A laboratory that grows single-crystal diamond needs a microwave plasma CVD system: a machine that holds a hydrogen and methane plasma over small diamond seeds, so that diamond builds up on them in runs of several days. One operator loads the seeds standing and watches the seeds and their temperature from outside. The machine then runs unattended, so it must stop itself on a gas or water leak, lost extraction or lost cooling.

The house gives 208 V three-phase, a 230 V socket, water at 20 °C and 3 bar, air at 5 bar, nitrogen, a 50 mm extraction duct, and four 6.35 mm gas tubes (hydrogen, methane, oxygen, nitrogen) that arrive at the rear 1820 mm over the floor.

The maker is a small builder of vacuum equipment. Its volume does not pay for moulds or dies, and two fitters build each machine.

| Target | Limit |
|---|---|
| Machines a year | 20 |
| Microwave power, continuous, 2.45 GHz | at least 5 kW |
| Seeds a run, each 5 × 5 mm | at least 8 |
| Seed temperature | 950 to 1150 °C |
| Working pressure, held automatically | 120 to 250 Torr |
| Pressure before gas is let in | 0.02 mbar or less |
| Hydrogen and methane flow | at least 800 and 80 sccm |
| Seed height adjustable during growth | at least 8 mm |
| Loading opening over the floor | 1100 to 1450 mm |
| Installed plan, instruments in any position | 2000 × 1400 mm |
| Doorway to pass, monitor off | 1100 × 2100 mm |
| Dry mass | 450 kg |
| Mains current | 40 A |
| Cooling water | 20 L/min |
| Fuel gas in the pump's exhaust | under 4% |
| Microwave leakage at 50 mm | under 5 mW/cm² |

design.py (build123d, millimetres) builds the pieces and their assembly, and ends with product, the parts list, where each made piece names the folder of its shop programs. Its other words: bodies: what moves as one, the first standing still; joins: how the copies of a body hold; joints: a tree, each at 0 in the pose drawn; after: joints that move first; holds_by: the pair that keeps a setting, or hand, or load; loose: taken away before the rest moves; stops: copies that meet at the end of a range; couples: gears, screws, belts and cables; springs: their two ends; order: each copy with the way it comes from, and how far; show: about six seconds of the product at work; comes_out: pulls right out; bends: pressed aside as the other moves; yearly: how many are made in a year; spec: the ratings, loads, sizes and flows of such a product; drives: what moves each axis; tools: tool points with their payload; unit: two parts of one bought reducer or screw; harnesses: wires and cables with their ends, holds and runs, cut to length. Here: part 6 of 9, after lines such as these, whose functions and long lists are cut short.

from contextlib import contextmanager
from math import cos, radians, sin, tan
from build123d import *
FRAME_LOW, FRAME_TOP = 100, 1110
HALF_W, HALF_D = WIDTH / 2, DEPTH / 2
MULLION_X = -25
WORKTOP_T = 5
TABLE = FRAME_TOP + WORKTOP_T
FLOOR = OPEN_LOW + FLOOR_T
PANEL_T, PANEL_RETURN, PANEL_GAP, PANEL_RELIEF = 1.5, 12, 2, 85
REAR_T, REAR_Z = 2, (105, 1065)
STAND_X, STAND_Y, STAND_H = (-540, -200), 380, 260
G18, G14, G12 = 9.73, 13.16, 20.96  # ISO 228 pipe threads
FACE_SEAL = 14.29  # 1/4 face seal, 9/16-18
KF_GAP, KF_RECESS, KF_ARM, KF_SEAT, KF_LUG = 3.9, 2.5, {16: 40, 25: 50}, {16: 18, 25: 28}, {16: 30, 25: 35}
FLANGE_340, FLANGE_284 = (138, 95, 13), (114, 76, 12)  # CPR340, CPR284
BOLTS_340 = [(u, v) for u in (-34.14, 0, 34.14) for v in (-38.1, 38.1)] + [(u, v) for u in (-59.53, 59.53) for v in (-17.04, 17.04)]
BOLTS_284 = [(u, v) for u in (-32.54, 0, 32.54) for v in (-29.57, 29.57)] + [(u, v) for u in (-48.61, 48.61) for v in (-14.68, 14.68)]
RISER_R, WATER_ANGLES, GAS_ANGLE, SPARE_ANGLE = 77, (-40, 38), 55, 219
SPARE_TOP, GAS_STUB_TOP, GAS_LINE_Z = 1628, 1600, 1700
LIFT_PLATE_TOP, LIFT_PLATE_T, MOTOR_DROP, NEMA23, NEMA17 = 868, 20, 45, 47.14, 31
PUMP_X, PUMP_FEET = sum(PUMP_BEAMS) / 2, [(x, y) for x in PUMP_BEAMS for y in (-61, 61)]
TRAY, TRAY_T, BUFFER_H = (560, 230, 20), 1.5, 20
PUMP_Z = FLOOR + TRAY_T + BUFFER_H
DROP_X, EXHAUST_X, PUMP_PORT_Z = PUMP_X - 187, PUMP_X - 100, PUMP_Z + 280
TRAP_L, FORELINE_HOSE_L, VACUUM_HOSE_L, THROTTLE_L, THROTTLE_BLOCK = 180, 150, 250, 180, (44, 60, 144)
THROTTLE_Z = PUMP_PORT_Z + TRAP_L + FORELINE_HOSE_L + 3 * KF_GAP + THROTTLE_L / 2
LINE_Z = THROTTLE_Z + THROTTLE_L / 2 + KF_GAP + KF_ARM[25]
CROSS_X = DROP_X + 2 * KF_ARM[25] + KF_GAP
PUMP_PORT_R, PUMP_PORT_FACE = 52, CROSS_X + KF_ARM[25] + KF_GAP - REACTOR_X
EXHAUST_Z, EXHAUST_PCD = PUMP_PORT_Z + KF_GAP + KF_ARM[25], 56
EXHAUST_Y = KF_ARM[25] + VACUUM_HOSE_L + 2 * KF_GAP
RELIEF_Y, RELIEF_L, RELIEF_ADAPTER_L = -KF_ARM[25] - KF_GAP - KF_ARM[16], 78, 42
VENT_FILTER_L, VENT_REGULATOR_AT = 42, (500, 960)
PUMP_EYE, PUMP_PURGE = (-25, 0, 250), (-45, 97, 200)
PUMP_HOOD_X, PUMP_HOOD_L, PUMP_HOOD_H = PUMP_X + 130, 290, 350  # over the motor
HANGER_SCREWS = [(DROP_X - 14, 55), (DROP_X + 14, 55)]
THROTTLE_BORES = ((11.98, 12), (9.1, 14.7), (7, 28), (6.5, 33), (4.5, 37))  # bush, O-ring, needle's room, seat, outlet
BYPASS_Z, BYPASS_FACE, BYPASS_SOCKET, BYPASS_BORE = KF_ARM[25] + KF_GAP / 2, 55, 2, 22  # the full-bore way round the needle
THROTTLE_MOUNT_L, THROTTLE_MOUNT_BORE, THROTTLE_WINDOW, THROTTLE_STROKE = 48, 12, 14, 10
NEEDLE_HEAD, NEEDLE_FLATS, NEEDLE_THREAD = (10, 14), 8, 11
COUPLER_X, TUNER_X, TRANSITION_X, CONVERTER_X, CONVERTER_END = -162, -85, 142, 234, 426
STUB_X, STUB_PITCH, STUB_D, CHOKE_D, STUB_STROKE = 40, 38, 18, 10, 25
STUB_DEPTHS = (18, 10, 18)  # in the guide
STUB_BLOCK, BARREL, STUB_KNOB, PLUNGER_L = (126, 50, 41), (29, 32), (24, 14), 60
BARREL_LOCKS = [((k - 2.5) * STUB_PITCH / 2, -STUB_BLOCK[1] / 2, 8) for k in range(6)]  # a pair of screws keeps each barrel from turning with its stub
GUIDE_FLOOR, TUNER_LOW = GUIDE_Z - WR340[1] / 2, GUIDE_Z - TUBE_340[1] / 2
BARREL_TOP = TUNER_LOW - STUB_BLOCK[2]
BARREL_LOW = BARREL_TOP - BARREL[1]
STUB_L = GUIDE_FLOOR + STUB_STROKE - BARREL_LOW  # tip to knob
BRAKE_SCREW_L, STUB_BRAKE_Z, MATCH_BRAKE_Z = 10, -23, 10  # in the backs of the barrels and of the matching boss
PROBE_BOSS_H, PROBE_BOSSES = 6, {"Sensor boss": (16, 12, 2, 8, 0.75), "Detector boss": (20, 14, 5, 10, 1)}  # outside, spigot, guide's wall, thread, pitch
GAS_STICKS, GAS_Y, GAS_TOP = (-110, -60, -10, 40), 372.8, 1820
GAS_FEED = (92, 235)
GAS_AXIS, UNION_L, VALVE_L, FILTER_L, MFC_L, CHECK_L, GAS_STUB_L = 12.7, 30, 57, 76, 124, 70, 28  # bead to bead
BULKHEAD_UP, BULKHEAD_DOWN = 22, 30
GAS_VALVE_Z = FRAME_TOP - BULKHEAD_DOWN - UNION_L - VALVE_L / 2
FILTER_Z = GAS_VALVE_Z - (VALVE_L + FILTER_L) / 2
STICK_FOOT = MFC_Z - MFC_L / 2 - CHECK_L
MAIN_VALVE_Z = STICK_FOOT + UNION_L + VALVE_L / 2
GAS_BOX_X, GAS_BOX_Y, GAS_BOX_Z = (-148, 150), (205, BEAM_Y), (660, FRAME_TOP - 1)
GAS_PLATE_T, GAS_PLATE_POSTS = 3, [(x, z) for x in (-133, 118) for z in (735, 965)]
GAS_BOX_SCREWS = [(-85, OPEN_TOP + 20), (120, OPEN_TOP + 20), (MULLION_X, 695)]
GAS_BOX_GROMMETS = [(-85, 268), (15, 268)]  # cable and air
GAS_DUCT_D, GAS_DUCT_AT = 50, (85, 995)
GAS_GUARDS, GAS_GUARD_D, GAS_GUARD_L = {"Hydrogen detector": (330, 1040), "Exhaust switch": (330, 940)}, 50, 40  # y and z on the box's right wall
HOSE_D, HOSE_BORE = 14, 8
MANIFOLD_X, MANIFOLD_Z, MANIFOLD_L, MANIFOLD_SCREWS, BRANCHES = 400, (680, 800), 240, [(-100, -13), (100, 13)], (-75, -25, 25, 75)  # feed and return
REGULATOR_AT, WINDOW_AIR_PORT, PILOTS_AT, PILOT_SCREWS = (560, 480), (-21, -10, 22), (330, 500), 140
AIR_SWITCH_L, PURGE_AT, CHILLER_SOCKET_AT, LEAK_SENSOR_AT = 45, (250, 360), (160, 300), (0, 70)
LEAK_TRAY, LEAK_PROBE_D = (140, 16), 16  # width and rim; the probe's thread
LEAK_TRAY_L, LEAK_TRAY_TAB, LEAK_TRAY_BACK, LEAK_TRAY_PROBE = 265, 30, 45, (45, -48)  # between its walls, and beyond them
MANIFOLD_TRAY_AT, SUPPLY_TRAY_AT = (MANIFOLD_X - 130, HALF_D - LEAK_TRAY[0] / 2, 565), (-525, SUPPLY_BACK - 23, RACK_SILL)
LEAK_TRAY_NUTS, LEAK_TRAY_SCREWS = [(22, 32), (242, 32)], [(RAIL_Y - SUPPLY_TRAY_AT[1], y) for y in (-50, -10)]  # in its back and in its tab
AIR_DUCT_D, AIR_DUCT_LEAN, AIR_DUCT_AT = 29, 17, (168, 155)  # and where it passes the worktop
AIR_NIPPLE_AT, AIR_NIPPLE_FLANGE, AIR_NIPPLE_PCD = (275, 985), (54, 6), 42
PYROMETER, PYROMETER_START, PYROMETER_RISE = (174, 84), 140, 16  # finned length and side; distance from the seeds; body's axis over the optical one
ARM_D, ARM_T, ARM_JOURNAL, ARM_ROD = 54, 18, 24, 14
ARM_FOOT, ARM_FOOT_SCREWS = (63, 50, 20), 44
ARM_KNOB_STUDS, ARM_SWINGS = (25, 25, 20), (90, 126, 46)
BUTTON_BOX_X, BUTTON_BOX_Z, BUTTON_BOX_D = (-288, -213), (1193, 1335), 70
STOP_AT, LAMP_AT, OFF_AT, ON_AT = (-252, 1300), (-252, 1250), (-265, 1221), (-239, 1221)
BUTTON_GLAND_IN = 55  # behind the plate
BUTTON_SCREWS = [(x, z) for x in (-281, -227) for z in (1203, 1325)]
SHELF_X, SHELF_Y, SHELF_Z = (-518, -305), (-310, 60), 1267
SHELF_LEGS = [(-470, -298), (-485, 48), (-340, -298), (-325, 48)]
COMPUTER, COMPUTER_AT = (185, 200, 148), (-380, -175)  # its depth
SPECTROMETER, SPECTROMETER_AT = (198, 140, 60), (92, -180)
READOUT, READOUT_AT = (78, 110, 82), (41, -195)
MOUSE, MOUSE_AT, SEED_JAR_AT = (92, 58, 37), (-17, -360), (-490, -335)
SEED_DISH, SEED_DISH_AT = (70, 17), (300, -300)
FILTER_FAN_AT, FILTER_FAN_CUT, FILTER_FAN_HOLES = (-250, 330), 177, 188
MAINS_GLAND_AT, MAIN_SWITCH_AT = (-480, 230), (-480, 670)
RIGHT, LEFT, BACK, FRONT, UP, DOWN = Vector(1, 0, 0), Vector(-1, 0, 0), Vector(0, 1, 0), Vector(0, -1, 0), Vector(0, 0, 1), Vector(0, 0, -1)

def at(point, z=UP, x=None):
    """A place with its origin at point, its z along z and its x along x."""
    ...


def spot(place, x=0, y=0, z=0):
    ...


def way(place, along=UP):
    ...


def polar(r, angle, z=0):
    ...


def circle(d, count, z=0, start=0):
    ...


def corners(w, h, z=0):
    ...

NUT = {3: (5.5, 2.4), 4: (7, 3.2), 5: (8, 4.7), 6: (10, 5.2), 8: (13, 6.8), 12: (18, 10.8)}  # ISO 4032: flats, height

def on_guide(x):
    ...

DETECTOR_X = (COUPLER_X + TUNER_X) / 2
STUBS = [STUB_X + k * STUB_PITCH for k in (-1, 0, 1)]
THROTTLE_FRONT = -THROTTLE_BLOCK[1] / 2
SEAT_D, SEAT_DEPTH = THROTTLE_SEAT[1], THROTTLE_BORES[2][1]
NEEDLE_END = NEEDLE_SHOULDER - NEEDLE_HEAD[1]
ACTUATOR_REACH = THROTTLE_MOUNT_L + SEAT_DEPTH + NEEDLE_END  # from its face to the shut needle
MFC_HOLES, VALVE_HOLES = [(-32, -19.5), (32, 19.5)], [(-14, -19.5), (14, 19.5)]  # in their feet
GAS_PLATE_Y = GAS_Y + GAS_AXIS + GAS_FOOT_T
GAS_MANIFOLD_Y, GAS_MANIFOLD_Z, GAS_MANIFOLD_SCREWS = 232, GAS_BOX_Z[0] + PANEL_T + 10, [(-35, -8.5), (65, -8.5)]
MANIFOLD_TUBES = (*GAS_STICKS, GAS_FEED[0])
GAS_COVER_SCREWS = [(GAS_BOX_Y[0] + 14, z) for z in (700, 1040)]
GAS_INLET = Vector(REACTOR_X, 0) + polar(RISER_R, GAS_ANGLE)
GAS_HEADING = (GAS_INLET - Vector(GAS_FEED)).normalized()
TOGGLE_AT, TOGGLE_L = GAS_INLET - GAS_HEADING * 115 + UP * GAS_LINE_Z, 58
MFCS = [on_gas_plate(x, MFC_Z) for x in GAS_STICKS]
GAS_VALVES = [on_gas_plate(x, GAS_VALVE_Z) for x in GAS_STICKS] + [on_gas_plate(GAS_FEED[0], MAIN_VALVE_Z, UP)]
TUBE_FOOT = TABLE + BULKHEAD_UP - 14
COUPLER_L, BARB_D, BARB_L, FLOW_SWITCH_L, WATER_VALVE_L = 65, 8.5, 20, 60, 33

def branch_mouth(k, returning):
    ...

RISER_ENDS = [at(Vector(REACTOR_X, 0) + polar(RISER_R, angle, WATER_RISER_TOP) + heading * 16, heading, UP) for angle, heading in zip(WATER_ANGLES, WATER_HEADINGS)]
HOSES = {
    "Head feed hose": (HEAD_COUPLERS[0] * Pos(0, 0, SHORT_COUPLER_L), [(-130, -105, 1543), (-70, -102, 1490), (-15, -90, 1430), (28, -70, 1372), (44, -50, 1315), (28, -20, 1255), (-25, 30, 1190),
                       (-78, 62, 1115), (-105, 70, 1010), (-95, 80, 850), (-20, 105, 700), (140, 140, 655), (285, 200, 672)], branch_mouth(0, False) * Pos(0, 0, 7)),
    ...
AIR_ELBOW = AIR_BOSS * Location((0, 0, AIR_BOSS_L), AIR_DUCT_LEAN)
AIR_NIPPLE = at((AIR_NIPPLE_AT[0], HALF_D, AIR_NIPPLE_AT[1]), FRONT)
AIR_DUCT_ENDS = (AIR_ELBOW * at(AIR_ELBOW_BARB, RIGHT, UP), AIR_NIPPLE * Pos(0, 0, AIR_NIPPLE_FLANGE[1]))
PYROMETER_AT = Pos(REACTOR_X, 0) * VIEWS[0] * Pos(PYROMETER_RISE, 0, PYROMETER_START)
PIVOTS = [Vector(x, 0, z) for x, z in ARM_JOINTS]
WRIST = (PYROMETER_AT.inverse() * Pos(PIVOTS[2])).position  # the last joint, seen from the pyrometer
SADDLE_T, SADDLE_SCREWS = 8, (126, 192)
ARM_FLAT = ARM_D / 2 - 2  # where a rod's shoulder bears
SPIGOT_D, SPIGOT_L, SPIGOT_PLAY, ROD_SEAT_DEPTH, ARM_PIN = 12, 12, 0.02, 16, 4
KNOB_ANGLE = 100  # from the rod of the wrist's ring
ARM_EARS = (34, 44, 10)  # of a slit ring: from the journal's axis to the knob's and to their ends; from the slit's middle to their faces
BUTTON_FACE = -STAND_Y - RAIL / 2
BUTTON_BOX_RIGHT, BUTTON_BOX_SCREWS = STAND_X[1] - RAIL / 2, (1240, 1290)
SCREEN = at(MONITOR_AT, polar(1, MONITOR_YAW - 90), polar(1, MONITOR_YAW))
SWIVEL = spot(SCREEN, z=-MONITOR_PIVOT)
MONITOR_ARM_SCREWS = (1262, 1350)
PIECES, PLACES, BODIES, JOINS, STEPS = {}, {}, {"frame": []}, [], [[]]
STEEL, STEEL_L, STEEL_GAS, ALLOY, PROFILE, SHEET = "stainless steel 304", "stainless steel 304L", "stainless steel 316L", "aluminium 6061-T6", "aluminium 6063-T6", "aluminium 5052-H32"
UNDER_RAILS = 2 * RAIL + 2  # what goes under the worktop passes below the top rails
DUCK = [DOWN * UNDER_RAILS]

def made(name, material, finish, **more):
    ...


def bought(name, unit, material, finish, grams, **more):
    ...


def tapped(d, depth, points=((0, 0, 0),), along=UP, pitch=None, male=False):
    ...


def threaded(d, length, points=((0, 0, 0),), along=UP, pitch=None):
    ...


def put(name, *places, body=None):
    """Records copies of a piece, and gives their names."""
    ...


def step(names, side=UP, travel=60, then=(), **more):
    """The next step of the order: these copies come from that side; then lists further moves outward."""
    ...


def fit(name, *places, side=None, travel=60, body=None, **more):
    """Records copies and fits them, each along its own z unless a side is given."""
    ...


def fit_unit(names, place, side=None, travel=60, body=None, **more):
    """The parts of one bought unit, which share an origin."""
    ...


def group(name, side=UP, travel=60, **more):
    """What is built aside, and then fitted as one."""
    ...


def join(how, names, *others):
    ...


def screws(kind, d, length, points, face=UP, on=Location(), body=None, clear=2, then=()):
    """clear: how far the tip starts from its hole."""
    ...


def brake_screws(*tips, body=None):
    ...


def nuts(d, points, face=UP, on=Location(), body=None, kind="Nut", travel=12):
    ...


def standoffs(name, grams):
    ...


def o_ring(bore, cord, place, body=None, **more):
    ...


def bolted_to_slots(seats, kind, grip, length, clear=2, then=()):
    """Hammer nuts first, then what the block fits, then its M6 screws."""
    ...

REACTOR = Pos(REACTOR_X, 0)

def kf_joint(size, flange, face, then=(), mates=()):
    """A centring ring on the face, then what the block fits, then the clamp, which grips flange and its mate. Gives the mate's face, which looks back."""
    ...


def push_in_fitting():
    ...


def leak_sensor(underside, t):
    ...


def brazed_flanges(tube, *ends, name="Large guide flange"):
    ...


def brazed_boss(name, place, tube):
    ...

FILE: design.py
def assemble_guide():
    with group("coupler", RIGHT, 40):
        tube = fit(made("Coupler tube", PROFILE, "aluminium"), on_guide(COUPLER_X))
        brazed_flanges(tube, (COUPLER_X, LEFT))
        brazed_flanges(tube, (TUNER_X, RIGHT), name="Tapped guide flange")
        brazed_boss("Detector boss", at((DETECTOR_X, 0, TUNER_LOW), DOWN), tube)
    screws("Cap", 6, 25, BOLTS_340, UP, on_guide(COUPLER_X + FLANGE_340[2]))
    with group("tuner", FRONT, 200):
        tube = fit(made("Tuner tube", PROFILE, "aluminium"), on_guide(TUNER_X))
        brazed_flanges(tube, (TUNER_X, LEFT), (TRANSITION_X, RIGHT))
        made("Stub block", ALLOY, "#141a4a paint", threads=tapped(24, 12.5, [(x - STUB_X, 0) for x in STUBS], pitch=1.5))
        join("braze", fit("Stub block", Pos(STUB_X, 0, BARREL_TOP), side=DOWN), *tube)
        made("Stub barrel", ALLOY, "black anodised", threads=threaded(24, 10, pitch=1.5) + tapped(8, GUIDE_FLOOR - PLUNGER_L - BARREL_LOW, [(0, 0, -BARREL[1])]))
        made("Tuning stub", "brass C360", "nickel", threads=threaded(8, STUB_L - PLUNGER_L, [(0, 0, -STUB_L)]))
        for k, (x, depth) in enumerate(zip(STUBS, STUB_DEPTHS), 1):
            tip, body = Pos(x, 0, GUIDE_FLOOR + depth), f"stub {k}"
            with group(body, DOWN, 80):
                fit("Stub barrel", Pos(x, 0, BARREL_TOP))
                fit("Tuning stub", tip, travel=70, body=body)
                fit(made("Stub knob", "stainless steel 303", "stainless"), tip * Pos(0, 0, -STUB_L), side=DOWN, body=body)
                screws("Set", 3, 8, [(0, 11, -STUB_L - 5)], BACK, tip, body)
                brake_screws(at((x, 4, BARREL_TOP + STUB_BRAKE_Z), BACK))
        screws("Button", 3, 16, BARREL_LOCKS, FRONT, Pos(STUB_X, 0, BARREL_TOP))
    fit(made("Transition", ALLOY, "aluminium"), on_guide(TRANSITION_X), side=FRONT, travel=200)
    screws("Cap", 6, 25, BOLTS_340, UP, on_guide(TUNER_X + FLANGE_340[2]))
    screws("Cap", 6, 35, BOLTS_340, UP, on_guide(TRANSITION_X + FLANGE_340[2]))
    nuts(6, BOLTS_340, DOWN, on_guide(TRANSITION_X - FLANGE_340[2]))
    screws("Cap", 6, 25, BOLTS_284, DOWN, on_guide(CONVERTER_X - FLANGE_284[2]))
    boss = at((DETECTOR_X, 0, TUNER_LOW - PROBE_BOSS_H), DOWN)
    with group("detector", DOWN, 14):
        unit = "directional loop coupler, 60 dB, directivity 25 dB, with termination and diode detector, M10 x 1, angled SMA"
        fit(bought("Power detector", unit, "brass", "brass", 70, threads=threaded(10, 17, [(0, 0, -8)], pitch=1)), boss)
        fit(bought("Detector nut", "lock nut M10 x 1", "brass", "brass", 10, threads=tapped(10, 7, pitch=1)), boss, side=UP, travel=20)


def assemble_vacuum_line():
    with kf_joint(25, "Pump port flange-1", REACTOR * at((PUMP_PORT_FACE, 0, LINE_Z), LEFT, DOWN), DUCK):
        fit(bought("Line cross", "reducing cross KF25, two KF16 branches", STEEL, "stainless", 260), Pos(CROSS_X, 0, LINE_Z), side=LEFT, then=DUCK)
    with kf_joint(16, "Line cross-1", at((CROSS_X, -KF_ARM[25], LINE_Z), FRONT, UP), DUCK) as face:
        fit(bought("KF16 tee", "KF16 tee of tube 20 x 2, legs 40", STEEL, "stainless", 110), at(face.position, BACK, DOWN), side=FRONT, then=DUCK)
    with kf_joint(16, "KF16 tee-1", at((CROSS_X, RELIEF_Y, LINE_Z - KF_ARM[16]), DOWN, RIGHT), [DOWN * 300], ["Relief valve-1"]) as face:
        fit(bought("Relief valve", "vacuum-tight relief valve KF16, opens at 0.2 bar, outlet compression 10", STEEL, "stainless", 210), face, side=DOWN)
    with kf_joint(16, "KF16 tee-1", at((CROSS_X, RELIEF_Y - KF_ARM[16], LINE_Z), FRONT, UP), DUCK) as face:
        fit(bought("Capacitance gauge", "capacitance gauge KF16, 1000 mbar, 24 V 1 W", STEEL, "grey paint", 337), face, side=FRONT, then=DUCK)
    with kf_joint(16, "Line cross-1", at((CROSS_X, KF_ARM[25], LINE_Z), BACK, DOWN), DUCK) as face:
        vent = at(face.position + (BACK + RIGHT) * KF_ARM[16], LEFT, FRONT)
        fit(bought("Vent valve", "vacuum angle valve KF16, air to open", STEEL, "stainless", 155), vent, side=BACK, travel=20, then=DUCK)
    with kf_joint(16, "Vent valve-1", at(vent.position, RIGHT, DOWN), DUCK, ["Vent filter-1"]) as face:
        fit(bought("Vent filter", "in-line sintered vent filter, KF16 to push-in 6", STEEL, "stainless", 55), face, side=RIGHT, travel=10, then=DUCK)
    with kf_joint(25, "Line cross-1", at((CROSS_X - KF_ARM[25], 0, LINE_Z), LEFT, UP), DUCK) as face:
        fit(bought("Isolation valve", "vacuum angle valve KF25, air to open", STEEL, "stainless", 278), at(face.position, LEFT, DOWN), then=DUCK)

    middle, needle = Pos(DROP_X, 0, THROTTLE_Z), "throttle needle"
    front, bypass = middle * at((0, THROTTLE_FRONT, 0), FRONT), middle * at((BYPASS_FACE, 0, -BYPASS_Z), RIGHT, FRONT)
    motor = front * Pos(0, 0, THROTTLE_MOUNT_L) * Rot(180, 0, 0)
    with kf_joint(25, "Isolation valve-1", at((DROP_X, 0, LINE_Z - KF_ARM[25]), DOWN, LEFT)), group("throttle valve", DOWN):
        body = fit(made("Throttle body", STEEL_L, "stainless"), middle)
        join("weld", fit(made("Bypass flange", STEEL_L, "stainless"), bypass), *body)
        elbow = bought("Bypass elbow", "bellows elbow 28, KF25 flange and weld end", STEEL_L, "stainless", 150, flexible=True)
        join("weld", fit(elbow, middle * Pos(THROTTLE_BLOCK[0] / 2 - BYPASS_SOCKET, 0, BYPASS_Z), side=RIGHT), *body)
        with kf_joint(25, "Bypass flange-1", bypass) as inlet:
            fit(bought("Bypass valve", "vacuum angle valve KF25, air to open", STEEL, "stainless", 278), at(inlet.position, RIGHT, UP))
        with kf_joint(25, "Bypass valve-1", middle * at((BYPASS_FACE + KF_GAP + KF_ARM[25], 0, -KF_GAP / 2), UP, RIGHT), [RIGHT * 200], ["Bypass elbow-1"]):
            pass  # the elbow's folds lift to let the ring in
        join("press", fit(made("Throttle seat", "PEEK", "#b9a58a plastic"), front * Pos(0, 0, -THROTTLE_BORES[3][1])), *body)
        o_ring(5.5, 2, front * Pos(0, 0, -13.35))
        fit(bought("Throttle bush", "sintered bush 6 x 12 x 12", "sintered bronze", "bronze", 7), front * Pos(0, 0, -12))
        join("press", ["Throttle bush-1"], *body)
        fit(made("Throttle mount", ALLOY, "black anodised"), front)
        screws("Cap", 3, 10, corners(NEMA17, NEMA17, 5), UP, front)
        with group("throttle drive", FRONT, 90):  # the needle is locked on the rod so that its head meets the bush at the stroke's end
            unit = "captive stepper linear actuator, size 17, 42 x 34, stroke 10, 0.006 a step, 200 N, rod M4, 24 V 1.3 A, with encoder"
            rod = put(bought("Throttle motor shaft", unit, STEEL, "stainless", 9, threads=threaded(4, 12, [(0, 0, ACTUATOR_REACH - 6)])), motor, body=needle)
            step(put(bought("Throttle motor", unit, "steel and aluminium", "black paint", 240, threads=tapped(3, 4.5, corners(NEMA17, NEMA17), DOWN)), motor) + rod)
            nuts(4, [(0, 0, ACTUATOR_REACH - NUT[4][1])], UP, motor, needle)
            fit(made("Throttle needle", STEEL_GAS, "chrome", threads=tapped(4, NEEDLE_THREAD - 1.5, [(0, 0, NEEDLE_END)])), front * at((0, 0, -SEAT_DEPTH), DOWN), travel=10, body=needle)
        screws("Button", 3, 8, corners(NEMA17, NEMA17, 5), UP, motor)
    with group("line hanger", LEFT, then=[DOWN * 300]):
        fit(made("Line hanger", STEEL, "stainless"), middle * Pos(0, -THROTTLE_FRONT, 0))
        join("press", nuts(6, [(x, y, FRAME_TOP - 3) for x, y in HANGER_SCREWS], DOWN, kind="Clinch nut"), "Line hanger-1")
    screws("Cap", 5, 14, [(x, 3 - THROTTLE_FRONT, 0) for x in (-14, 14)], BACK, middle, clear=15, then=[DOWN * 300])
    screws("Countersunk", 6, 16, [(x, y, TABLE) for x, y in HANGER_SCREWS])

    with group("drip tray", UP, 30, then=[RIGHT * 800]):
        tray = fit(made("Drip tray", STEEL, "stainless"), Pos(PUMP_X, 0, FLOOR))
        join("weld", fit(made("Drip tray end", STEEL, "stainless"), *[at(Vector(PUMP_X, 0, FLOOR) + out * TRAY[0] / 2, out, UP.cross(out)) for out in (LEFT, RIGHT)]), *tray)
        halves = [fit(made("Pump hood", STEEL, "stainless"), Location((PUMP_HOOD_X, 0, FLOOR), turn))[0] for turn in (0, 180)]
        join("weld", join("weld", halves, *tray)[:1], halves[1])
        leak_sensor(Pos(*LEAK_SENSOR_AT, FLOOR), TRAY_T)
    buffer = bought("Pump buffer", "rubber buffer 30 x 20, M6 stud and M6 bush", "steel and rubber NR", "black rubber", 35, threads=threaded(6, 14, along=DOWN) + tapped(6, 8, [(0, 0, BUFFER_H)], DOWN))
    fit(buffer, *[Pos(x, y, FLOOR + TRAY_T) for x, y in PUMP_FEET])
    pump = Pos(PUMP_X, 0, PUMP_Z)
    with group("vacuum pump", UP, 20, then=[RIGHT * 800]):
        fit(bought("Vacuum pump", "rotary vane pump 16 m3/h, KF25, 208 V 550 W, with thermal protector and purge port", "aluminium and cast iron", "grey paint", 29800, threads=tapped(8, 16, [PUMP_EYE], DOWN)), pump)
        fit(bought("Eye bolt", "eye bolt DIN580 M8, 140 kg, steel C15E, zinc-plated", "forged steel C15E", "zinc steel", 47, threads=threaded(8, 13, along=DOWN)), pump * Pos(PUMP_EYE), travel=15)
    bought("Pump screw", "socket cap screw M6 x 20 with locking patch", STEEL, "stainless", 6.5, threads=threaded(6, 20, along=DOWN))
    fit("Pump screw", *[Pos(x, y, PUMP_Z + 14) for x, y in PUMP_FEET], travel=22)
    with kf_joint(25, "Vacuum pump-1", at((DROP_X, 0, PUMP_PORT_Z), UP, FRONT)) as face:
        fit(bought("Foreline trap", "foreline trap KF25, in line, 76 x 180", STEEL, "stainless", 570), face, side=UP)
    with kf_joint(25, "Throttle body-1", at((DROP_X, 0, THROTTLE_Z - THROTTLE_L / 2), DOWN, BACK)), kf_joint(25, "Foreline trap-1", at(spot(face, z=-TRAP_L), UP, FRONT)) as face:
        fit(bought("Foreline hose", "vacuum bellows hose KF25, 150 long", STEEL, "stainless", 115, flexible=True), face, side=FRONT)
    with kf_joint(25, "Vacuum pump-1", at((EXHAUST_X, 0, PUMP_PORT_Z), UP, FRONT)) as face:
        fit(bought("KF25 tee", "KF25 tee of tube 28 x 2, legs 50", STEEL, "stainless", 210), at(face.position, DOWN, BACK), side=UP)
    with kf_joint(25, "KF25 tee-1", at((EXHAUST_X, 0, EXHAUST_Z + KF_ARM[25]), UP, RIGHT), mates=["Relief adapter-1"]) as face:
        fit(bought("Relief adapter", "adapter KF25 to compression 10", STEEL, "stainless", 85), face, side=UP)
    with kf_joint(25, "KF25 tee-1", at((EXHAUST_X, KF_ARM[25], EXHAUST_Z), BACK, UP)) as face:
        fit(bought("Vacuum hose", "vacuum bellows hose KF25, 250 long", STEEL, "stainless", 150, flexible=True), face, side=BACK)
    with kf_joint(25, "Vacuum hose-1", at((EXHAUST_X, EXHAUST_Y - KF_GAP, EXHAUST_Z), BACK, UP)):
        threads = tapped(5, 6, circle(EXHAUST_PCD, 4, HALF_D - EXHAUST_Y, 45), DOWN)
        fit(bought("Exhaust bulkhead", "bulkhead nipple KF25 with wall flange", STEEL, "stainless", 380, threads=threads), at((EXHAUST_X, EXHAUST_Y, EXHAUST_Z), BACK))


def assemble_gas_box():
    def ends(length, z=0):
        return [t for out in (LEFT, RIGHT) for t in threaded(FACE_SEAL, 8.2, [out * (length / 2 - 4.8) + UP * z], -out)]

    def swivelled(name, unit, grams, length, z, sticks=GAS_STICKS):
        threads = tapped(FACE_SEAL, 11, [(0, 0, -11), (0, 0, length)])
        fit(bought(name, f"{unit}, 1/4 face seal, two female swivel nuts with gaskets", STEEL_GAS, "stainless", grams, threads=threads), *[Pos(x, GAS_Y, z) for x in sticks], travel=20)

    bought("Gas tube adapter", "face seal 1/4 female to compression 6.35", STEEL_GAS, "stainless", 45, threads=tapped(FACE_SEAL, 11, along=DOWN))
    mouths = [(x, GAS_Y) for x in GAS_STICKS] + [GAS_FEED]
    threads = threaded(FACE_SEAL, 16, along=DOWN) + threaded(FACE_SEAL, 8.2, [(0, 0, 4.8 - WORKTOP_T - BULKHEAD_DOWN)])
    fit(bought("Gas bulkhead", "bulkhead union, face seal 1/4 male to compression 6.35", STEEL_GAS, "stainless", 60, threads=threads), *[Pos(x, y, TABLE) for x, y in mouths])
    fit(bought("Gas bulkhead nut", "bulkhead nut 9/16-18", STEEL_GAS, "stainless", 6, threads=tapped(FACE_SEAL, 5)), *[at((x, y, FRAME_TOP), DOWN) for x, y in mouths], travel=90, then=[FRONT * 110])

    back = GAS_BOX_Y[1]
    with bolted_to_slots([at((x, back, z), FRONT, UP if x == MULLION_X else RIGHT) for x, z in GAS_BOX_SCREWS], "Button", PANEL_T, 12, 260, DUCK), group("gas box", DOWN, 45, then=[FRONT * 140, *DUCK]):
        box = fit(made("Gas box", STEEL, "stainless"), Pos(0, back, GAS_BOX_Z[0]))
        join("weld", fit(made("Gas box duct", STEEL, "stainless"), at((GAS_DUCT_AT[0], back, GAS_DUCT_AT[1]), BACK)), *box)
        join("snap", fit(bought("Gas box grommet", "rubber grommet 25 x 19, 1.5 mm panel", "rubber EPDM", "black rubber", 3), *[Pos(*p, GAS_BOX_Z[0]) for p in GAS_BOX_GROMMETS]), *box)
        join("press", nuts(4, [(x, back, z) for x, z in GAS_PLATE_POSTS], BACK, kind="Clinch nut"), *box)
        for x, inward in zip(GAS_BOX_X, (RIGHT, LEFT)):
            join("press", nuts(4, [(x + inward.X * PANEL_T, y, z) for y, z in GAS_COVER_SCREWS], inward, kind="Clinch nut"), *box)
        fit(standoffs("Gas plate spacer", 7), *[at((x, back - PANEL_T, z), FRONT) for x, z in GAS_PLATE_POSTS])
        # Each stick, from the supply down: shut-off valve, filter, flow controller, check valve
        with group("gas panel", FRONT, 220):
            bar = fit(made("Gas manifold", STEEL_GAS, "stainless"), Pos(0, GAS_MANIFOLD_Y, GAS_MANIFOLD_Z))
            join("weld", fit(made("Manifold plug", STEEL_GAS, "stainless"), at((GAS_FEED[0] + 16, GAS_MANIFOLD_Y, GAS_MANIFOLD_Z), RIGHT)), *bar)
            tubes = join("weld", fit(made("Manifold tube", STEEL_GAS, "stainless"), *[Pos(x, GAS_Y, STICK_FOOT - GAS_STUB_L) for x in MANIFOLD_TUBES], side=BACK), *bar)
            stub = made("Manifold stub", STEEL_GAS, "stainless", threads=threaded(FACE_SEAL, 8.2, [(0, 0, -13)]))
            for tube, end_stub in zip(tubes, fit(stub, *[Pos(x, GAS_Y, STICK_FOOT) for x in MANIFOLD_TUBES])):
                join("weld", [end_stub], tube)
            swivelled("Check valve", "gas check valve, opens at 0.07 bar", 105, CHECK_L, STICK_FOOT)
            controller = "mass flow controller 1/4 face seal, 28.5 wide, on a slotted foot, ranged 10 to 1000 sccm, 24 V 4 W"
            fit(bought("Flow controller", controller, STEEL_GAS, "grey paint", 790, threads=ends(MFC_L, GAS_AXIS)), *MFCS, side=UP)
            swivelled("Gas filter", "inline gas filter, 15 slm, 3 nm", 125, FILTER_L, FILTER_Z - FILTER_L / 2)
            swivelled("Gas union", "rotating union", 60, UNION_L, STICK_FOOT, GAS_FEED[:1])
            valve = "gas diaphragm valve 1/4 face seal, air to open, axis 12.7, on a slotted foot"
            fit(bought("Gas valve", valve, STEEL_GAS, "stainless", 260, threads=ends(VALVE_L, GAS_AXIS)), *GAS_VALVES, side=UP)
            swivelled("Gas union", "rotating union", 60, UNION_L, GAS_VALVE_Z + VALVE_L / 2)
            outlet = Pos(GAS_FEED[0], GAS_Y, MAIN_VALVE_Z + VALVE_L / 2)
            adapter = fit("Gas tube adapter", outlet, travel=20)
            feed = fit(made("Gas feed tube", STEEL_GAS, "stainless"), outlet * Pos(0, 0, 8))
            join("crimp", feed, *adapter, *fit("Gas tube adapter", at((*GAS_FEED, FRAME_TOP - BULKHEAD_DOWN), DOWN), side=UP))
            fit(made("Gas plate", STEEL, "stainless"), at((0, GAS_PLATE_Y, 0), FRONT), side=BACK)
            screws("Button", 4, 8, [spot(place, *p) for places, slots in ((MFCS, MFC_HOLES), (GAS_VALVES, VALVE_HOLES)) for place in places for p in slots], FRONT)
        screws("Cap", 4, 10, [(x, GAS_PLATE_Y, z) for x, z in GAS_PLATE_POSTS], FRONT, clear=22)
        screws("Button", 4, 8, [(x, GAS_MANIFOLD_Y + y, GAS_BOX_Z[0]) for x, y in GAS_MANIFOLD_SCREWS], DOWN)

    nose = threaded(16, 14, along=DOWN, pitch=1)
    bought("Hydrogen detector", "hydrogen detector, nose M16 x 1, contact opens at 0.4% by volume, 24 V 1 W", "aluminium and PBT", "grey paint", 120, threads=nose)
    bought("Exhaust switch", "differential pressure switch, nose M16 x 1, closed from 25 Pa of suction, 24 V", "PC", "light grey plastic", 70, threads=nose)
    bought("Guard nut", "thin nut M16 x 1", "brass", "nickel", 5, threads=tapped(16, 4, pitch=1))
    for name, point in GAS_GUARDS.items():
        fit(name, at((GAS_BOX_X[1], *point), RIGHT), travel=16, then=DUCK)
        fit("Guard nut", at((GAS_BOX_X[1] - PANEL_T, *point), LEFT), travel=14, then=[FRONT * 140, *DUCK])


def assemble_gas_box_cover():
    fit(made("Gas box cover", STEEL, "stainless"), Pos(0, GAS_BOX_Y[0], GAS_BOX_Z[0]), side=DOWN, travel=100, then=[FRONT * 60])
    for x, out in zip(GAS_BOX_X, (LEFT, RIGHT)):
        screws("Button", 4, 8, [(x + out.X * PANEL_T, y, z) for y, z in GAS_COVER_SCREWS], out, then=DUCK)


def assemble_gas_lines():
    for k, riser in enumerate(fit(made("Gas riser", STEEL_GAS, "chrome"), *[Pos(x, GAS_Y, TUBE_FOOT) for x in GAS_STICKS]), 1):
        join("crimp", [riser], f"Gas bulkhead-{k}")
    join("crimp", fit(bought("Inlet cap", "compression cap 6.35", STEEL_GAS, "stainless", 30), REACTOR * Pos(polar(RISER_R, SPARE_ANGLE, SPARE_TOP))), "Spare inlet tube-1")
    union = join("crimp", fit(bought("Tube union", "compression union 6.35", STEEL_GAS, "stainless", 35), Pos(GAS_INLET + UP * (GAS_STUB_TOP + 3))), "Gas inlet tube-1")
    with group("overhead gas line"):
        valve = fit(bought("Toggle valve", "toggle valve, compression 6.35, 20 bar", STEEL_GAS, "stainless", 110), at(TOGGLE_AT, UP, GAS_HEADING))
        join("crimp", fit(made("Gas line", STEEL_GAS, "stainless"), Pos(*GAS_FEED, TUBE_FOOT), side=-GAS_HEADING), *valve, f"Gas bulkhead-{len(GAS_STICKS) + 1}")
        join("crimp", fit(made("Gas drop", STEEL_GAS, "stainless"), Pos(GAS_INLET + UP * (GAS_STUB_TOP + 6)), side=GAS_HEADING), *valve, *union)


def on_rear(point, side):
    """A place on the rear panels' inner (FRONT) or outer (BACK) face."""
    return at((point[0], HALF_D + REAR_T * (side is BACK), point[1]), side)


def assemble_rear_services():
    screws("Button", 5, 8, circle(EXHAUST_PCD, 4, start=45), UP, on_rear((EXHAUST_X, EXHAUST_Z), BACK))
    tail = threaded(G14, 9, along=DOWN)
    bought("Hose barb", "hose barb fitting G1/4, hose 8 mm, straight, brass", "brass", "brass", 22, threads=tail)
    inline = (bought("Water valve", "stop cock G1/4, male to female, 42 long, 15 bar", "brass", "nickel", 69, threads=tail + tapped(G14, 10, [(0, 0, WATER_VALVE_L)], DOWN)),
              bought("Flow switch", "water flow switch G1/4, set to 4.5 L/min for the head and 3 for the others, reed contact 24 V", "brass", "brass", 130, threads=tail + tapped(G14, 10, [(0, 0, FLOW_SWITCH_L)], DOWN)))
    for returning, z in enumerate(MANIFOLD_Z):
        back = on_rear((MANIFOLD_X, z), FRONT)
        fit(made("Water manifold", STEEL, "stainless"), back, travel=90)
        screws("Button", 6, 12, [(*p, -REAR_T) for p in MANIFOLD_SCREWS], DOWN, back)
        fit(bought("Screw plug", "screw plug G1/2 with seal", STEEL, "stainless", 40, threads=threaded(G12, 10, along=DOWN)), back * at((MANIFOLD_L / 2, 0, 20), RIGHT), travel=15)
        fit(bought("Chiller barb", "hose barb fitting G1/2, hose 16 mm, straight", STEEL, "stainless", 60, threads=threaded(G12, 9, along=DOWN)), back * Rot(180, 0, 0))
        fit(inline[returning], *[back * Pos(x, 0, 40) for x in BRANCHES])
        fit("Hose barb", *[branch_mouth(k, returning) for k in (0, 1)], travel=15)
        fit(push_in_fitting(), *[branch_mouth(k, returning) for k in (2, 3)], travel=15)
    from_right = {"travel": 130, "then": [RIGHT * 600]}
    for name, unit, grams, point, apart, ports in (("Air regulator", "filter-regulator G1/8 with gauge, rear inlet, 500 L/min", 260, REGULATOR_AT, 30, [WINDOW_AIR_PORT]),
                                                   ("Pilot valves", "valve bank, eight 3/2 pilot valves, closed at rest, 24 V 1 W, push-in 4", 620, PILOTS_AT, PILOT_SCREWS, [])):
        feet = [(-apart / 2, 0), (apart / 2, 0)]
        fit(bought(name, unit, "aluminium", "grey paint", grams, threads=tapped(4, 9, feet) + tapped(G18, 8, ports, RIGHT)), on_rear(point, FRONT), **from_right)
        screws("Button", 4, 8, feet, UP, on_rear(point, BACK))

    unit = "air flow switch G1/8 to push-in 6, closed from 100 L/min, reed contact 24 V"
    fit(bought("Air flow switch", unit, "brass", "nickel", 70, threads=threaded(G18, 6, along=DOWN)), PLACES["Air regulator"][0] * at(WINDOW_AIR_PORT, LEFT, FRONT), travel=10, then=[FRONT * 130, RIGHT * 600])
    nose = threaded(16, 14, along=DOWN, pitch=1)
    unit = "nitrogen purge restrictor with flow switch, nose M16 x 1, push-in 8, closed from 30 L/min, 24 V"
    fit(bought("Purge switch", unit, "aluminium and PBT", "grey paint", 130, threads=nose), on_rear(PURGE_AT, FRONT), **from_right)
    fit(bought("Chiller socket", "panel socket M12, two poles, M16 x 1, for the chiller's remote stop", "brass", "nickel", 22, threads=nose), on_rear(CHILLER_SOCKET_AT, BACK))
    unit = "nitrogen regulator, preset to 0.05 bar, with check valve, nose M16 x 1, push-in 8 to push-in 6"
    fit(bought("Vent regulator", unit, "aluminium", "aluminium", 120, threads=nose), on_rear(VENT_REGULATOR_AT, FRONT), travel=20, then=[DOWN * 60, FRONT * 110, RIGHT * 600])
    fit("Guard nut", on_rear(PURGE_AT, BACK), on_rear(CHILLER_SOCKET_AT, FRONT), on_rear(VENT_REGULATOR_AT, BACK))

    grille = on_rear(FILTER_FAN_AT, BACK)
    fit(bought("Filter fan", "cabinet filter fan, cut-out 177, 105 m3/h, 208 V 19 W", "ABS", "light grey plastic", 1300), grille, travel=120)
    screws("Cap", 4, 14, corners(FILTER_FAN_HOLES, FILTER_FAN_HOLES, 6), UP, grille)
    fit(bought("Mains gland", "mains cable gland M32 x 1.5 for a cable of 17, nylon", "PA6", "grey plastic", 32, threads=threaded(32, 10, along=DOWN, pitch=1.5)), on_rear(MAINS_GLAND_AT, BACK))
    fit(bought("Mains gland nut", "lock nut M32 x 1.5, nylon", "PA6", "grey plastic", 6, threads=tapped(32, 7, pitch=1.5)), on_rear(MAINS_GLAND_AT, FRONT), travel=90)
    unit = "main switch 3-pole 63 A, lockable, shrouded terminals, centre hole 22"
    fit(bought("Main switch handle", unit, "PA6", "red plastic", 70, threads=threaded(22, 14, along=DOWN, pitch=1.5)), on_rear(MAIN_SWITCH_AT, BACK))
    fit(bought("Main switch contacts", unit, "PA6", "grey plastic", 260, threads=tapped(22, 13, [(0, 0, -REAR_T)], DOWN, 1.5)), on_rear(MAIN_SWITCH_AT, BACK), side=FRONT, travel=90)

def assemble_leak_trays():
    """Each group of water joints under the worktop drips into a tray that has a sensor; those of the stage into the pump's."""
    def leak_tray(place):
        tray = fit(made("Leak tray", STEEL, "stainless"), place)
        join("weld", fit(made("Leak tray end", STEEL, "stainless"), *[place * at((x, 0, 0), RIGHT) for x in (0, LEAK_TRAY_L)], side=UP), *tray)
        leak_sensor(place * Pos(*LEAK_TRAY_PROBE), TRAY_T)
        return tray

    place = Pos(*MANIFOLD_TRAY_AT)
    with group("manifold tray", FRONT, 130, then=[RIGHT * 600]):
        tray = leak_tray(place)
        join("press", nuts(4, [(x, LEAK_TRAY[0] / 2 - TRAY_T, z) for x, z in LEAK_TRAY_NUTS], FRONT, place, kind="Clinch nut"), *tray)
    screws("Button", 4, 8, [(x, LEAK_TRAY[0] / 2 + REAR_T, z) for x, z in LEAK_TRAY_NUTS], BACK, place)
    place, out = Location(SUPPLY_TRAY_AT, 90), [FRONT * 100, LEFT * 300]
    with bolted_to_slots([at(spot(place, *p)) for p in LEAK_TRAY_SCREWS], "Button", TRAY_T, 12, 50, out), group("supply tray", UP, 26, then=out):
        leak_tray(place)


def assemble_hoses():
    bought("Hose clip", "worm-drive hose clip 10 to 16, 9 wide", STEEL, "stainless", 12)
    barbs = (("Head coupler-1", "Hose barb-1"), ("Head coupler-2", "Hose barb-3"), ("Riser coupler-1", "Hose barb-4"), ("Riser coupler-2", "Hose barb-2"))
    couplers = fit(bought("Riser coupler", "water quick coupler, compression 9.53, hose 8", "brass", "brass", 110), *RISER_ENDS)
    for coupler, riser in zip(couplers, ("Return riser-1", "Feed riser-1")):
        join("crimp", [coupler], riser)  # a compression ferrule
    for (name, (start, _, end)), ends in zip(HOSES.items(), barbs):
        clips = fit("Hose clip", start * Pos(0, 0, 4), end * Pos(0, 0, 4), travel=25)
        hose = fit(bought(name, "braided water hose 14 x 8, 10 bar, cut for the " + name.lower()[:-5], "rubber EPDM", "black rubber", 200, tube=HOSE_D), Location(), in_place="threaded")
        join("clamp", join("press", hose, *ends), *clips)


def assemble_air_duct():
    nipple = fit(made("Air outlet nipple", ALLOY, "aluminium"), AIR_NIPPLE, travel=210, then=[RIGHT * 100])
    screws("Button", 4, 8, circle(AIR_NIPPLE_PCD, 2, -REAR_T), DOWN, AIR_NIPPLE)
    elbow = fit(bought("Air elbow", "swivelling hose elbow G1/2, hose 25 mm", "aluminium", "black anodised", 75, threads=threaded(G12, 12, along=DOWN)), AIR_ELBOW, travel=15)
    clips = fit(bought("Air duct clip", "worm-drive hose clip 20 to 32, 9 wide", STEEL, "stainless", 16), *[barb * Pos(0, 0, 5) for barb in AIR_DUCT_ENDS], travel=25)
    duct = fit(bought("Air duct", "hot-air hose 29 x 25, silicone on glass cloth, 250 C, cut to 850", "silicone rubber", "#8a2a26 rubber", 170, tube=AIR_DUCT_D), Location(), in_place="threaded")
    join("clamp", join("press", duct, *elbow, *nipple), *clips)


def assemble_pyrometer():
    layers = [BACK * (k * ARM_T) for k in (-1, -2, -1, 0)]  # of the post, the two rods and the neck
    bodies = (None, "lower arm", "upper arm", "pyrometer")
    ways = (UP, (PIVOTS[1] - PIVOTS[0]).normalized(), (PIVOTS[2] - PIVOTS[1]).normalized(), way(PYROMETER_AT, RIGHT))
    foot, pin_seat = Pos(PIVOTS[0].X, -ARM_T, TABLE), ARM_FLAT - SPIGOT_L / 2
    bought("Arm pin", "slotted spring pin 4 x 16, heavy, stainless", "stainless spring steel 301", "stainless", 1)

    def rod(k, name, start):
        return fit(made(name, "stainless steel 17-4PH", "stainless"), at(start, ways[k]), travel=15, body=bodies[k])

    def pinned(k, middle, side, parts):
        join("press", fit("Arm pin", at(middle, side) * Pos(0, 0, 1 - ARM_T / 2), travel=40, body=bodies[k]), *parts)

    with group("pyrometer on its arm", RIGHT, 200):
        base = fit(made("Arm foot", ALLOY, "black anodised"), foot)
        link = rod(0, "Arm post", spot(foot, z=ARM_FOOT[2]))
        pinned(0, spot(foot, z=ARM_FOOT[2] - SPIGOT_L / 2), BACK, base + link)
        for k, name in enumerate(("Arm lower rod", "Arm upper rod", "Arm neck")):
            ring = at(PIVOTS[k] + layers[k], FRONT, -ways[k])
            hub = at(PIVOTS[k] + layers[k + 1], layers[k] - layers[k + 1], ways[k + 1])
            pinned(k, spot(ring, pin_seat), way(hub), fit(made("Arm ring" if k == 2 else "Arm clamp ring", ALLOY, "aluminium"), ring, side=ways[k], body=bodies[k]) + link)
            base = fit(made("Arm hub", ALLOY, "black anodised"), hub, side=-way(hub), body=bodies[k + 1])
            fit(bought("Arm washer", "large washer 6.4 x 30 x 2", STEEL, "blackened steel", 10), hub * Pos(0, 0, 1.5 * ARM_T), body=bodies[k + 1])
            screws("Button", 6, 12, [(0, 0, 1.5 * ARM_T + 2)], UP, hub, bodies[k + 1])
            length = ARM_KNOB_STUDS[k]
            knob = bought(f"Star knob {length}", f"star knob 40, M8x{length} stud with brass pad, DIN 6336", "PA6 and steel", "black plastic", 22 + 0.4 * length, threads=threaded(8, length, along=DOWN))
            on_journal = at(polar((ARM_JOURNAL - 0.06) / 2 + length, KNOB_ANGLE), polar(1, KNOB_ANGLE), UP)
            fit(knob, ring * (on_journal if k == 2 else at((-ARM_EARS[0], -ARM_EARS[2], 0), FRONT, UP)), body=bodies[k])
            link = rod(k + 1, name, hub.position + ways[k + 1] * ARM_FLAT)
            pinned(k + 1, spot(hub, pin_seat), -way(hub), base + link)
        under = PYROMETER_AT * at((-PYROMETER[1] / 2, 0, 0), LEFT, UP)
        pinned(3, spot(under, WRIST.Z, 0, SADDLE_T / 2), BACK, fit(made("Arm saddle", ALLOY, "black anodised"), under, side=ways[3], body="pyrometer") + link)
        unit, side = "two-colour pyrometer 600 to 1800 C, through-lens sight, 24 V 5 W", PYROMETER[1] / 2
        parts = put(bought("Pyrometer case", unit, "aluminium", "black anodised", 1100, threads=tapped(5, 9, [(-side, 0, SADDLE_SCREWS[0])], RIGHT)), PYROMETER_AT, body="pyrometer")
        parts += put(bought("Pyrometer rear cap", unit, "aluminium", "aluminium", 300, threads=tapped(5, 9, [(-side, 0, SADDLE_SCREWS[1])], RIGHT)), PYROMETER_AT, body="pyrometer")
        parts += put(bought("Pyrometer lens cap", unit, "aluminium", "aluminium", 150), PYROMETER_AT, body="pyrometer")
        parts += put(bought("Pyrometer side strip", unit, "aluminium", "#8c2438 paint", 25), PYROMETER_AT, PYROMETER_AT * Rot(0, 0, 180), body="pyrometer")
        step(parts, ways[3])
        screws("Cap", 5, 14, [(x, 0, SADDLE_T) for x in SADDLE_SCREWS], UP, under, "pyrometer")
    screws("Cap", 6, 16, [(-ARM_FOOT_SCREWS / 2, 0, -WORKTOP_T), (ARM_FOOT_SCREWS / 2, 0, -WORKTOP_T)], DOWN, foot, clear=UNDER_RAILS)


def unit_parts(unit, *parts):
    """The pieces of one bought instrument: name, finish, grams and places of each."""
    return [copy for name, finish, grams, *places in parts for copy in put(bought(name, unit, "metal and plastics", finish, grams), *places)]


def assemble_controls():
    face, entry = at((0, BUTTON_FACE, 0), FRONT), (STOP_AT[0], BUTTON_BOX_Z[0], -BUTTON_GLAND_IN)
    threads = tapped(4, 12, BUTTON_SCREWS, DOWN) + tapped(20, 2, [entry], BACK, 1.5)
    with bolted_to_slots([at((BUTTON_BOX_RIGHT, -STAND_Y, z), LEFT, UP) for z in BUTTON_BOX_SCREWS], "Button", 2, 12):
        fit(bought("Button box", "die-cast enclosure 68 x 142 x 70, without lid", "aluminium", "black paint", 320, threads=threads), face, travel=100)
    fit(bought("Button gland", "nylon cable gland M20 x 1.5 with a seal for two cables", "PA6", "black plastic", 11, threads=threaded(20, 10, along=DOWN, pitch=1.5)), face * at(entry, FRONT), travel=15)

    unit = "monitor arm for profile 40, friction swivel 3 N m, VESA 75"
    with bolted_to_slots([at((STAND_X[0], BUTTON_FACE, z), FRONT, UP) for z in MONITOR_ARM_SCREWS], "Cap", 6, 16):
        step(put(bought("Monitor arm", unit, "aluminium", "black paint", 380), Pos(STAND_X[0], BUTTON_FACE, SWIVEL.Z))
             + put(bought("Monitor swivel", unit, "aluminium", "black paint", 160), SCREEN, body="monitor"), FRONT)
    fit(bought("Monitor", "monitor 17 inch, VESA 75, USB-C 20 V 20 W", "ABS and glass", "black plastic", 1900, threads=tapped(4, 9, corners(75, 75, -34))), SCREEN, body="monitor")
    screws("Cap", 4, 10, corners(75, 75, -37), DOWN, SCREEN, "monitor")

    join("rests", fit(bought("Computer", "industrial computer 185 x 200 x 148, 230 V 120 W", "steel", "#1c1d20 paint", 4800), Pos(*COMPUTER_AT, TABLE), side=LEFT, travel=350), "Worktop-1")
    fit(made("Shelf leg", STEEL, "stainless"), *[Pos(x, y, TABLE) for x, y in SHELF_LEGS], travel=20)
    screws("Cap", 4, 14, [(x, y, FRAME_TOP) for x, y in SHELF_LEGS], DOWN, clear=UNDER_RAILS, then=[BACK * 40])
    fit(made("Keyboard shelf", SHEET, "aluminium"), Pos(0, 0, SHELF_Z), side=LEFT, travel=300)
    screws("Button", 4, 8, [(x, y, SHELF_Z + 3) for x, y in SHELF_LEGS])
    join("rests", fit(bought("Keyboard", "compact wireless keyboard", "ABS", "black plastic", 400), Pos(COMPUTER_AT[0] - 12, sum(SHELF_Y) / 2, SHELF_Z + 3), side=LEFT, travel=300), "Keyboard shelf-1")
    join("rests", fit(bought("Mouse", "wireless mouse", "ABS", "#2a2b2d plastic", 80), Pos(*MOUSE_AT, TABLE)), "Worktop-1")
    join("rests", fit(bought("Seed jar", "sample jar 56 x 58", "PS", "clear", 25, prop=True), Pos(*SEED_JAR_AT, TABLE)), "Worktop-1")
    join("rests", fit(bought("Seed dish", "Petri dish 70 x 17", "glass", "clear", 32, prop=True), Pos(*SEED_DISH_AT, TABLE)), "Worktop-1")

    front = at((SPECTROMETER_AT[0], SPECTROMETER_AT[1] - SPECTROMETER[1] / 2, TABLE), FRONT)
    step(unit_parts("fibre spectrometer for the plasma's light, two channels, 24 V 6 W", ("Spectrometer", "black paint", 1100, Pos(*SPECTROMETER_AT, TABLE)),
                    ("Spectrometer socket", "chrome", 12, front * Pos(-56, 43), front * Pos(56, 43)), ("Spectrometer jack", "chrome", 3, *[front * Pos(x, 13) for x in (-4, 19, 64)])))
    join("rests", ["Spectrometer-1"], "Worktop-1")
    shelf = TABLE + SPECTROMETER[2]
    front = at((READOUT_AT[0], READOUT_AT[1] - READOUT[1] / 2 + 1, shelf), FRONT)
    step(unit_parts("pyrometer readout 78 x 82 x 110, 24 V 3 W", ("Readout", "#222325 plastic", 380, Pos(*READOUT_AT, shelf)), ("Readout digits", "#4a0c18 plastic", 4, front * Pos(0, 64)),
                    ("Readout screen", "#46563c plastic", 3, front * Pos(0, 38)),
                    ("Readout key", "light grey plastic", 0.2, *[front * Pos(*p) for p in ((-22, 23), (2, 23), (20, 23), (-22, 13), (2, 13))])))
    join("rests", ["Readout-1"], "Spectrometer-1")


def assemble_button_plate():
    face = at((0, BUTTON_FACE, 0), FRONT)
    with group("button plate", FRONT):
        fit(made("Button plate", SHEET, "#e4e6ea paint"), face)
        unit, stop = "emergency stop button 22 mm, 35 mm head, twist release, 2 NC, 24 V", face * Pos(*STOP_AT, 2)
        fit_unit([bought("Stop button collar", unit, "zinc", "chrome", 14, threads=threaded(22, 12, along=DOWN, pitch=1.5)), bought("Stop button head", unit, "PA6", "#d01820 plastic", 14)], stop)
        fit(bought("Stop button contacts", unit, "PA6", "black plastic", 32, threads=tapped(22, 11, [(0, 0, -2)], DOWN, 1.5)), stop, side=BACK)
        for name, unit, finish, point, d, nut in (("Buzzer lamp", "flashing buzzer 16 mm, 24 V", "#4a3434 plastic", LAMP_AT, 16, "Lamp nut"),
                                                  ("Off button", "panel push button 19 mm, momentary, 1 NC, lit 24 V", "#6e1018 plastic", OFF_AT, 19, "Button nut"),
                                                  ("On button", "panel push button 19 mm, momentary, 1 NO, lit 24 V", "#0c8a58 plastic", ON_AT, 19, "Button nut")):
            fit(bought(name, unit, "PC", finish, 16, threads=threaded(d, 14, along=DOWN, pitch=1)), face * Pos(*point, 2))
            fit(bought(nut, f"ring nut M{d} x 1", "PA6", "black plastic", 1, threads=tapped(d, 5, pitch=1)), face * at(point, DOWN))
    screws("Cap", 4, 10, [(*p, 2) for p in BUTTON_SCREWS], UP, face)


def switchgear_grommets(host, *places):
    join("snap", fit("Gas box grommet", *places, travel=15), host)
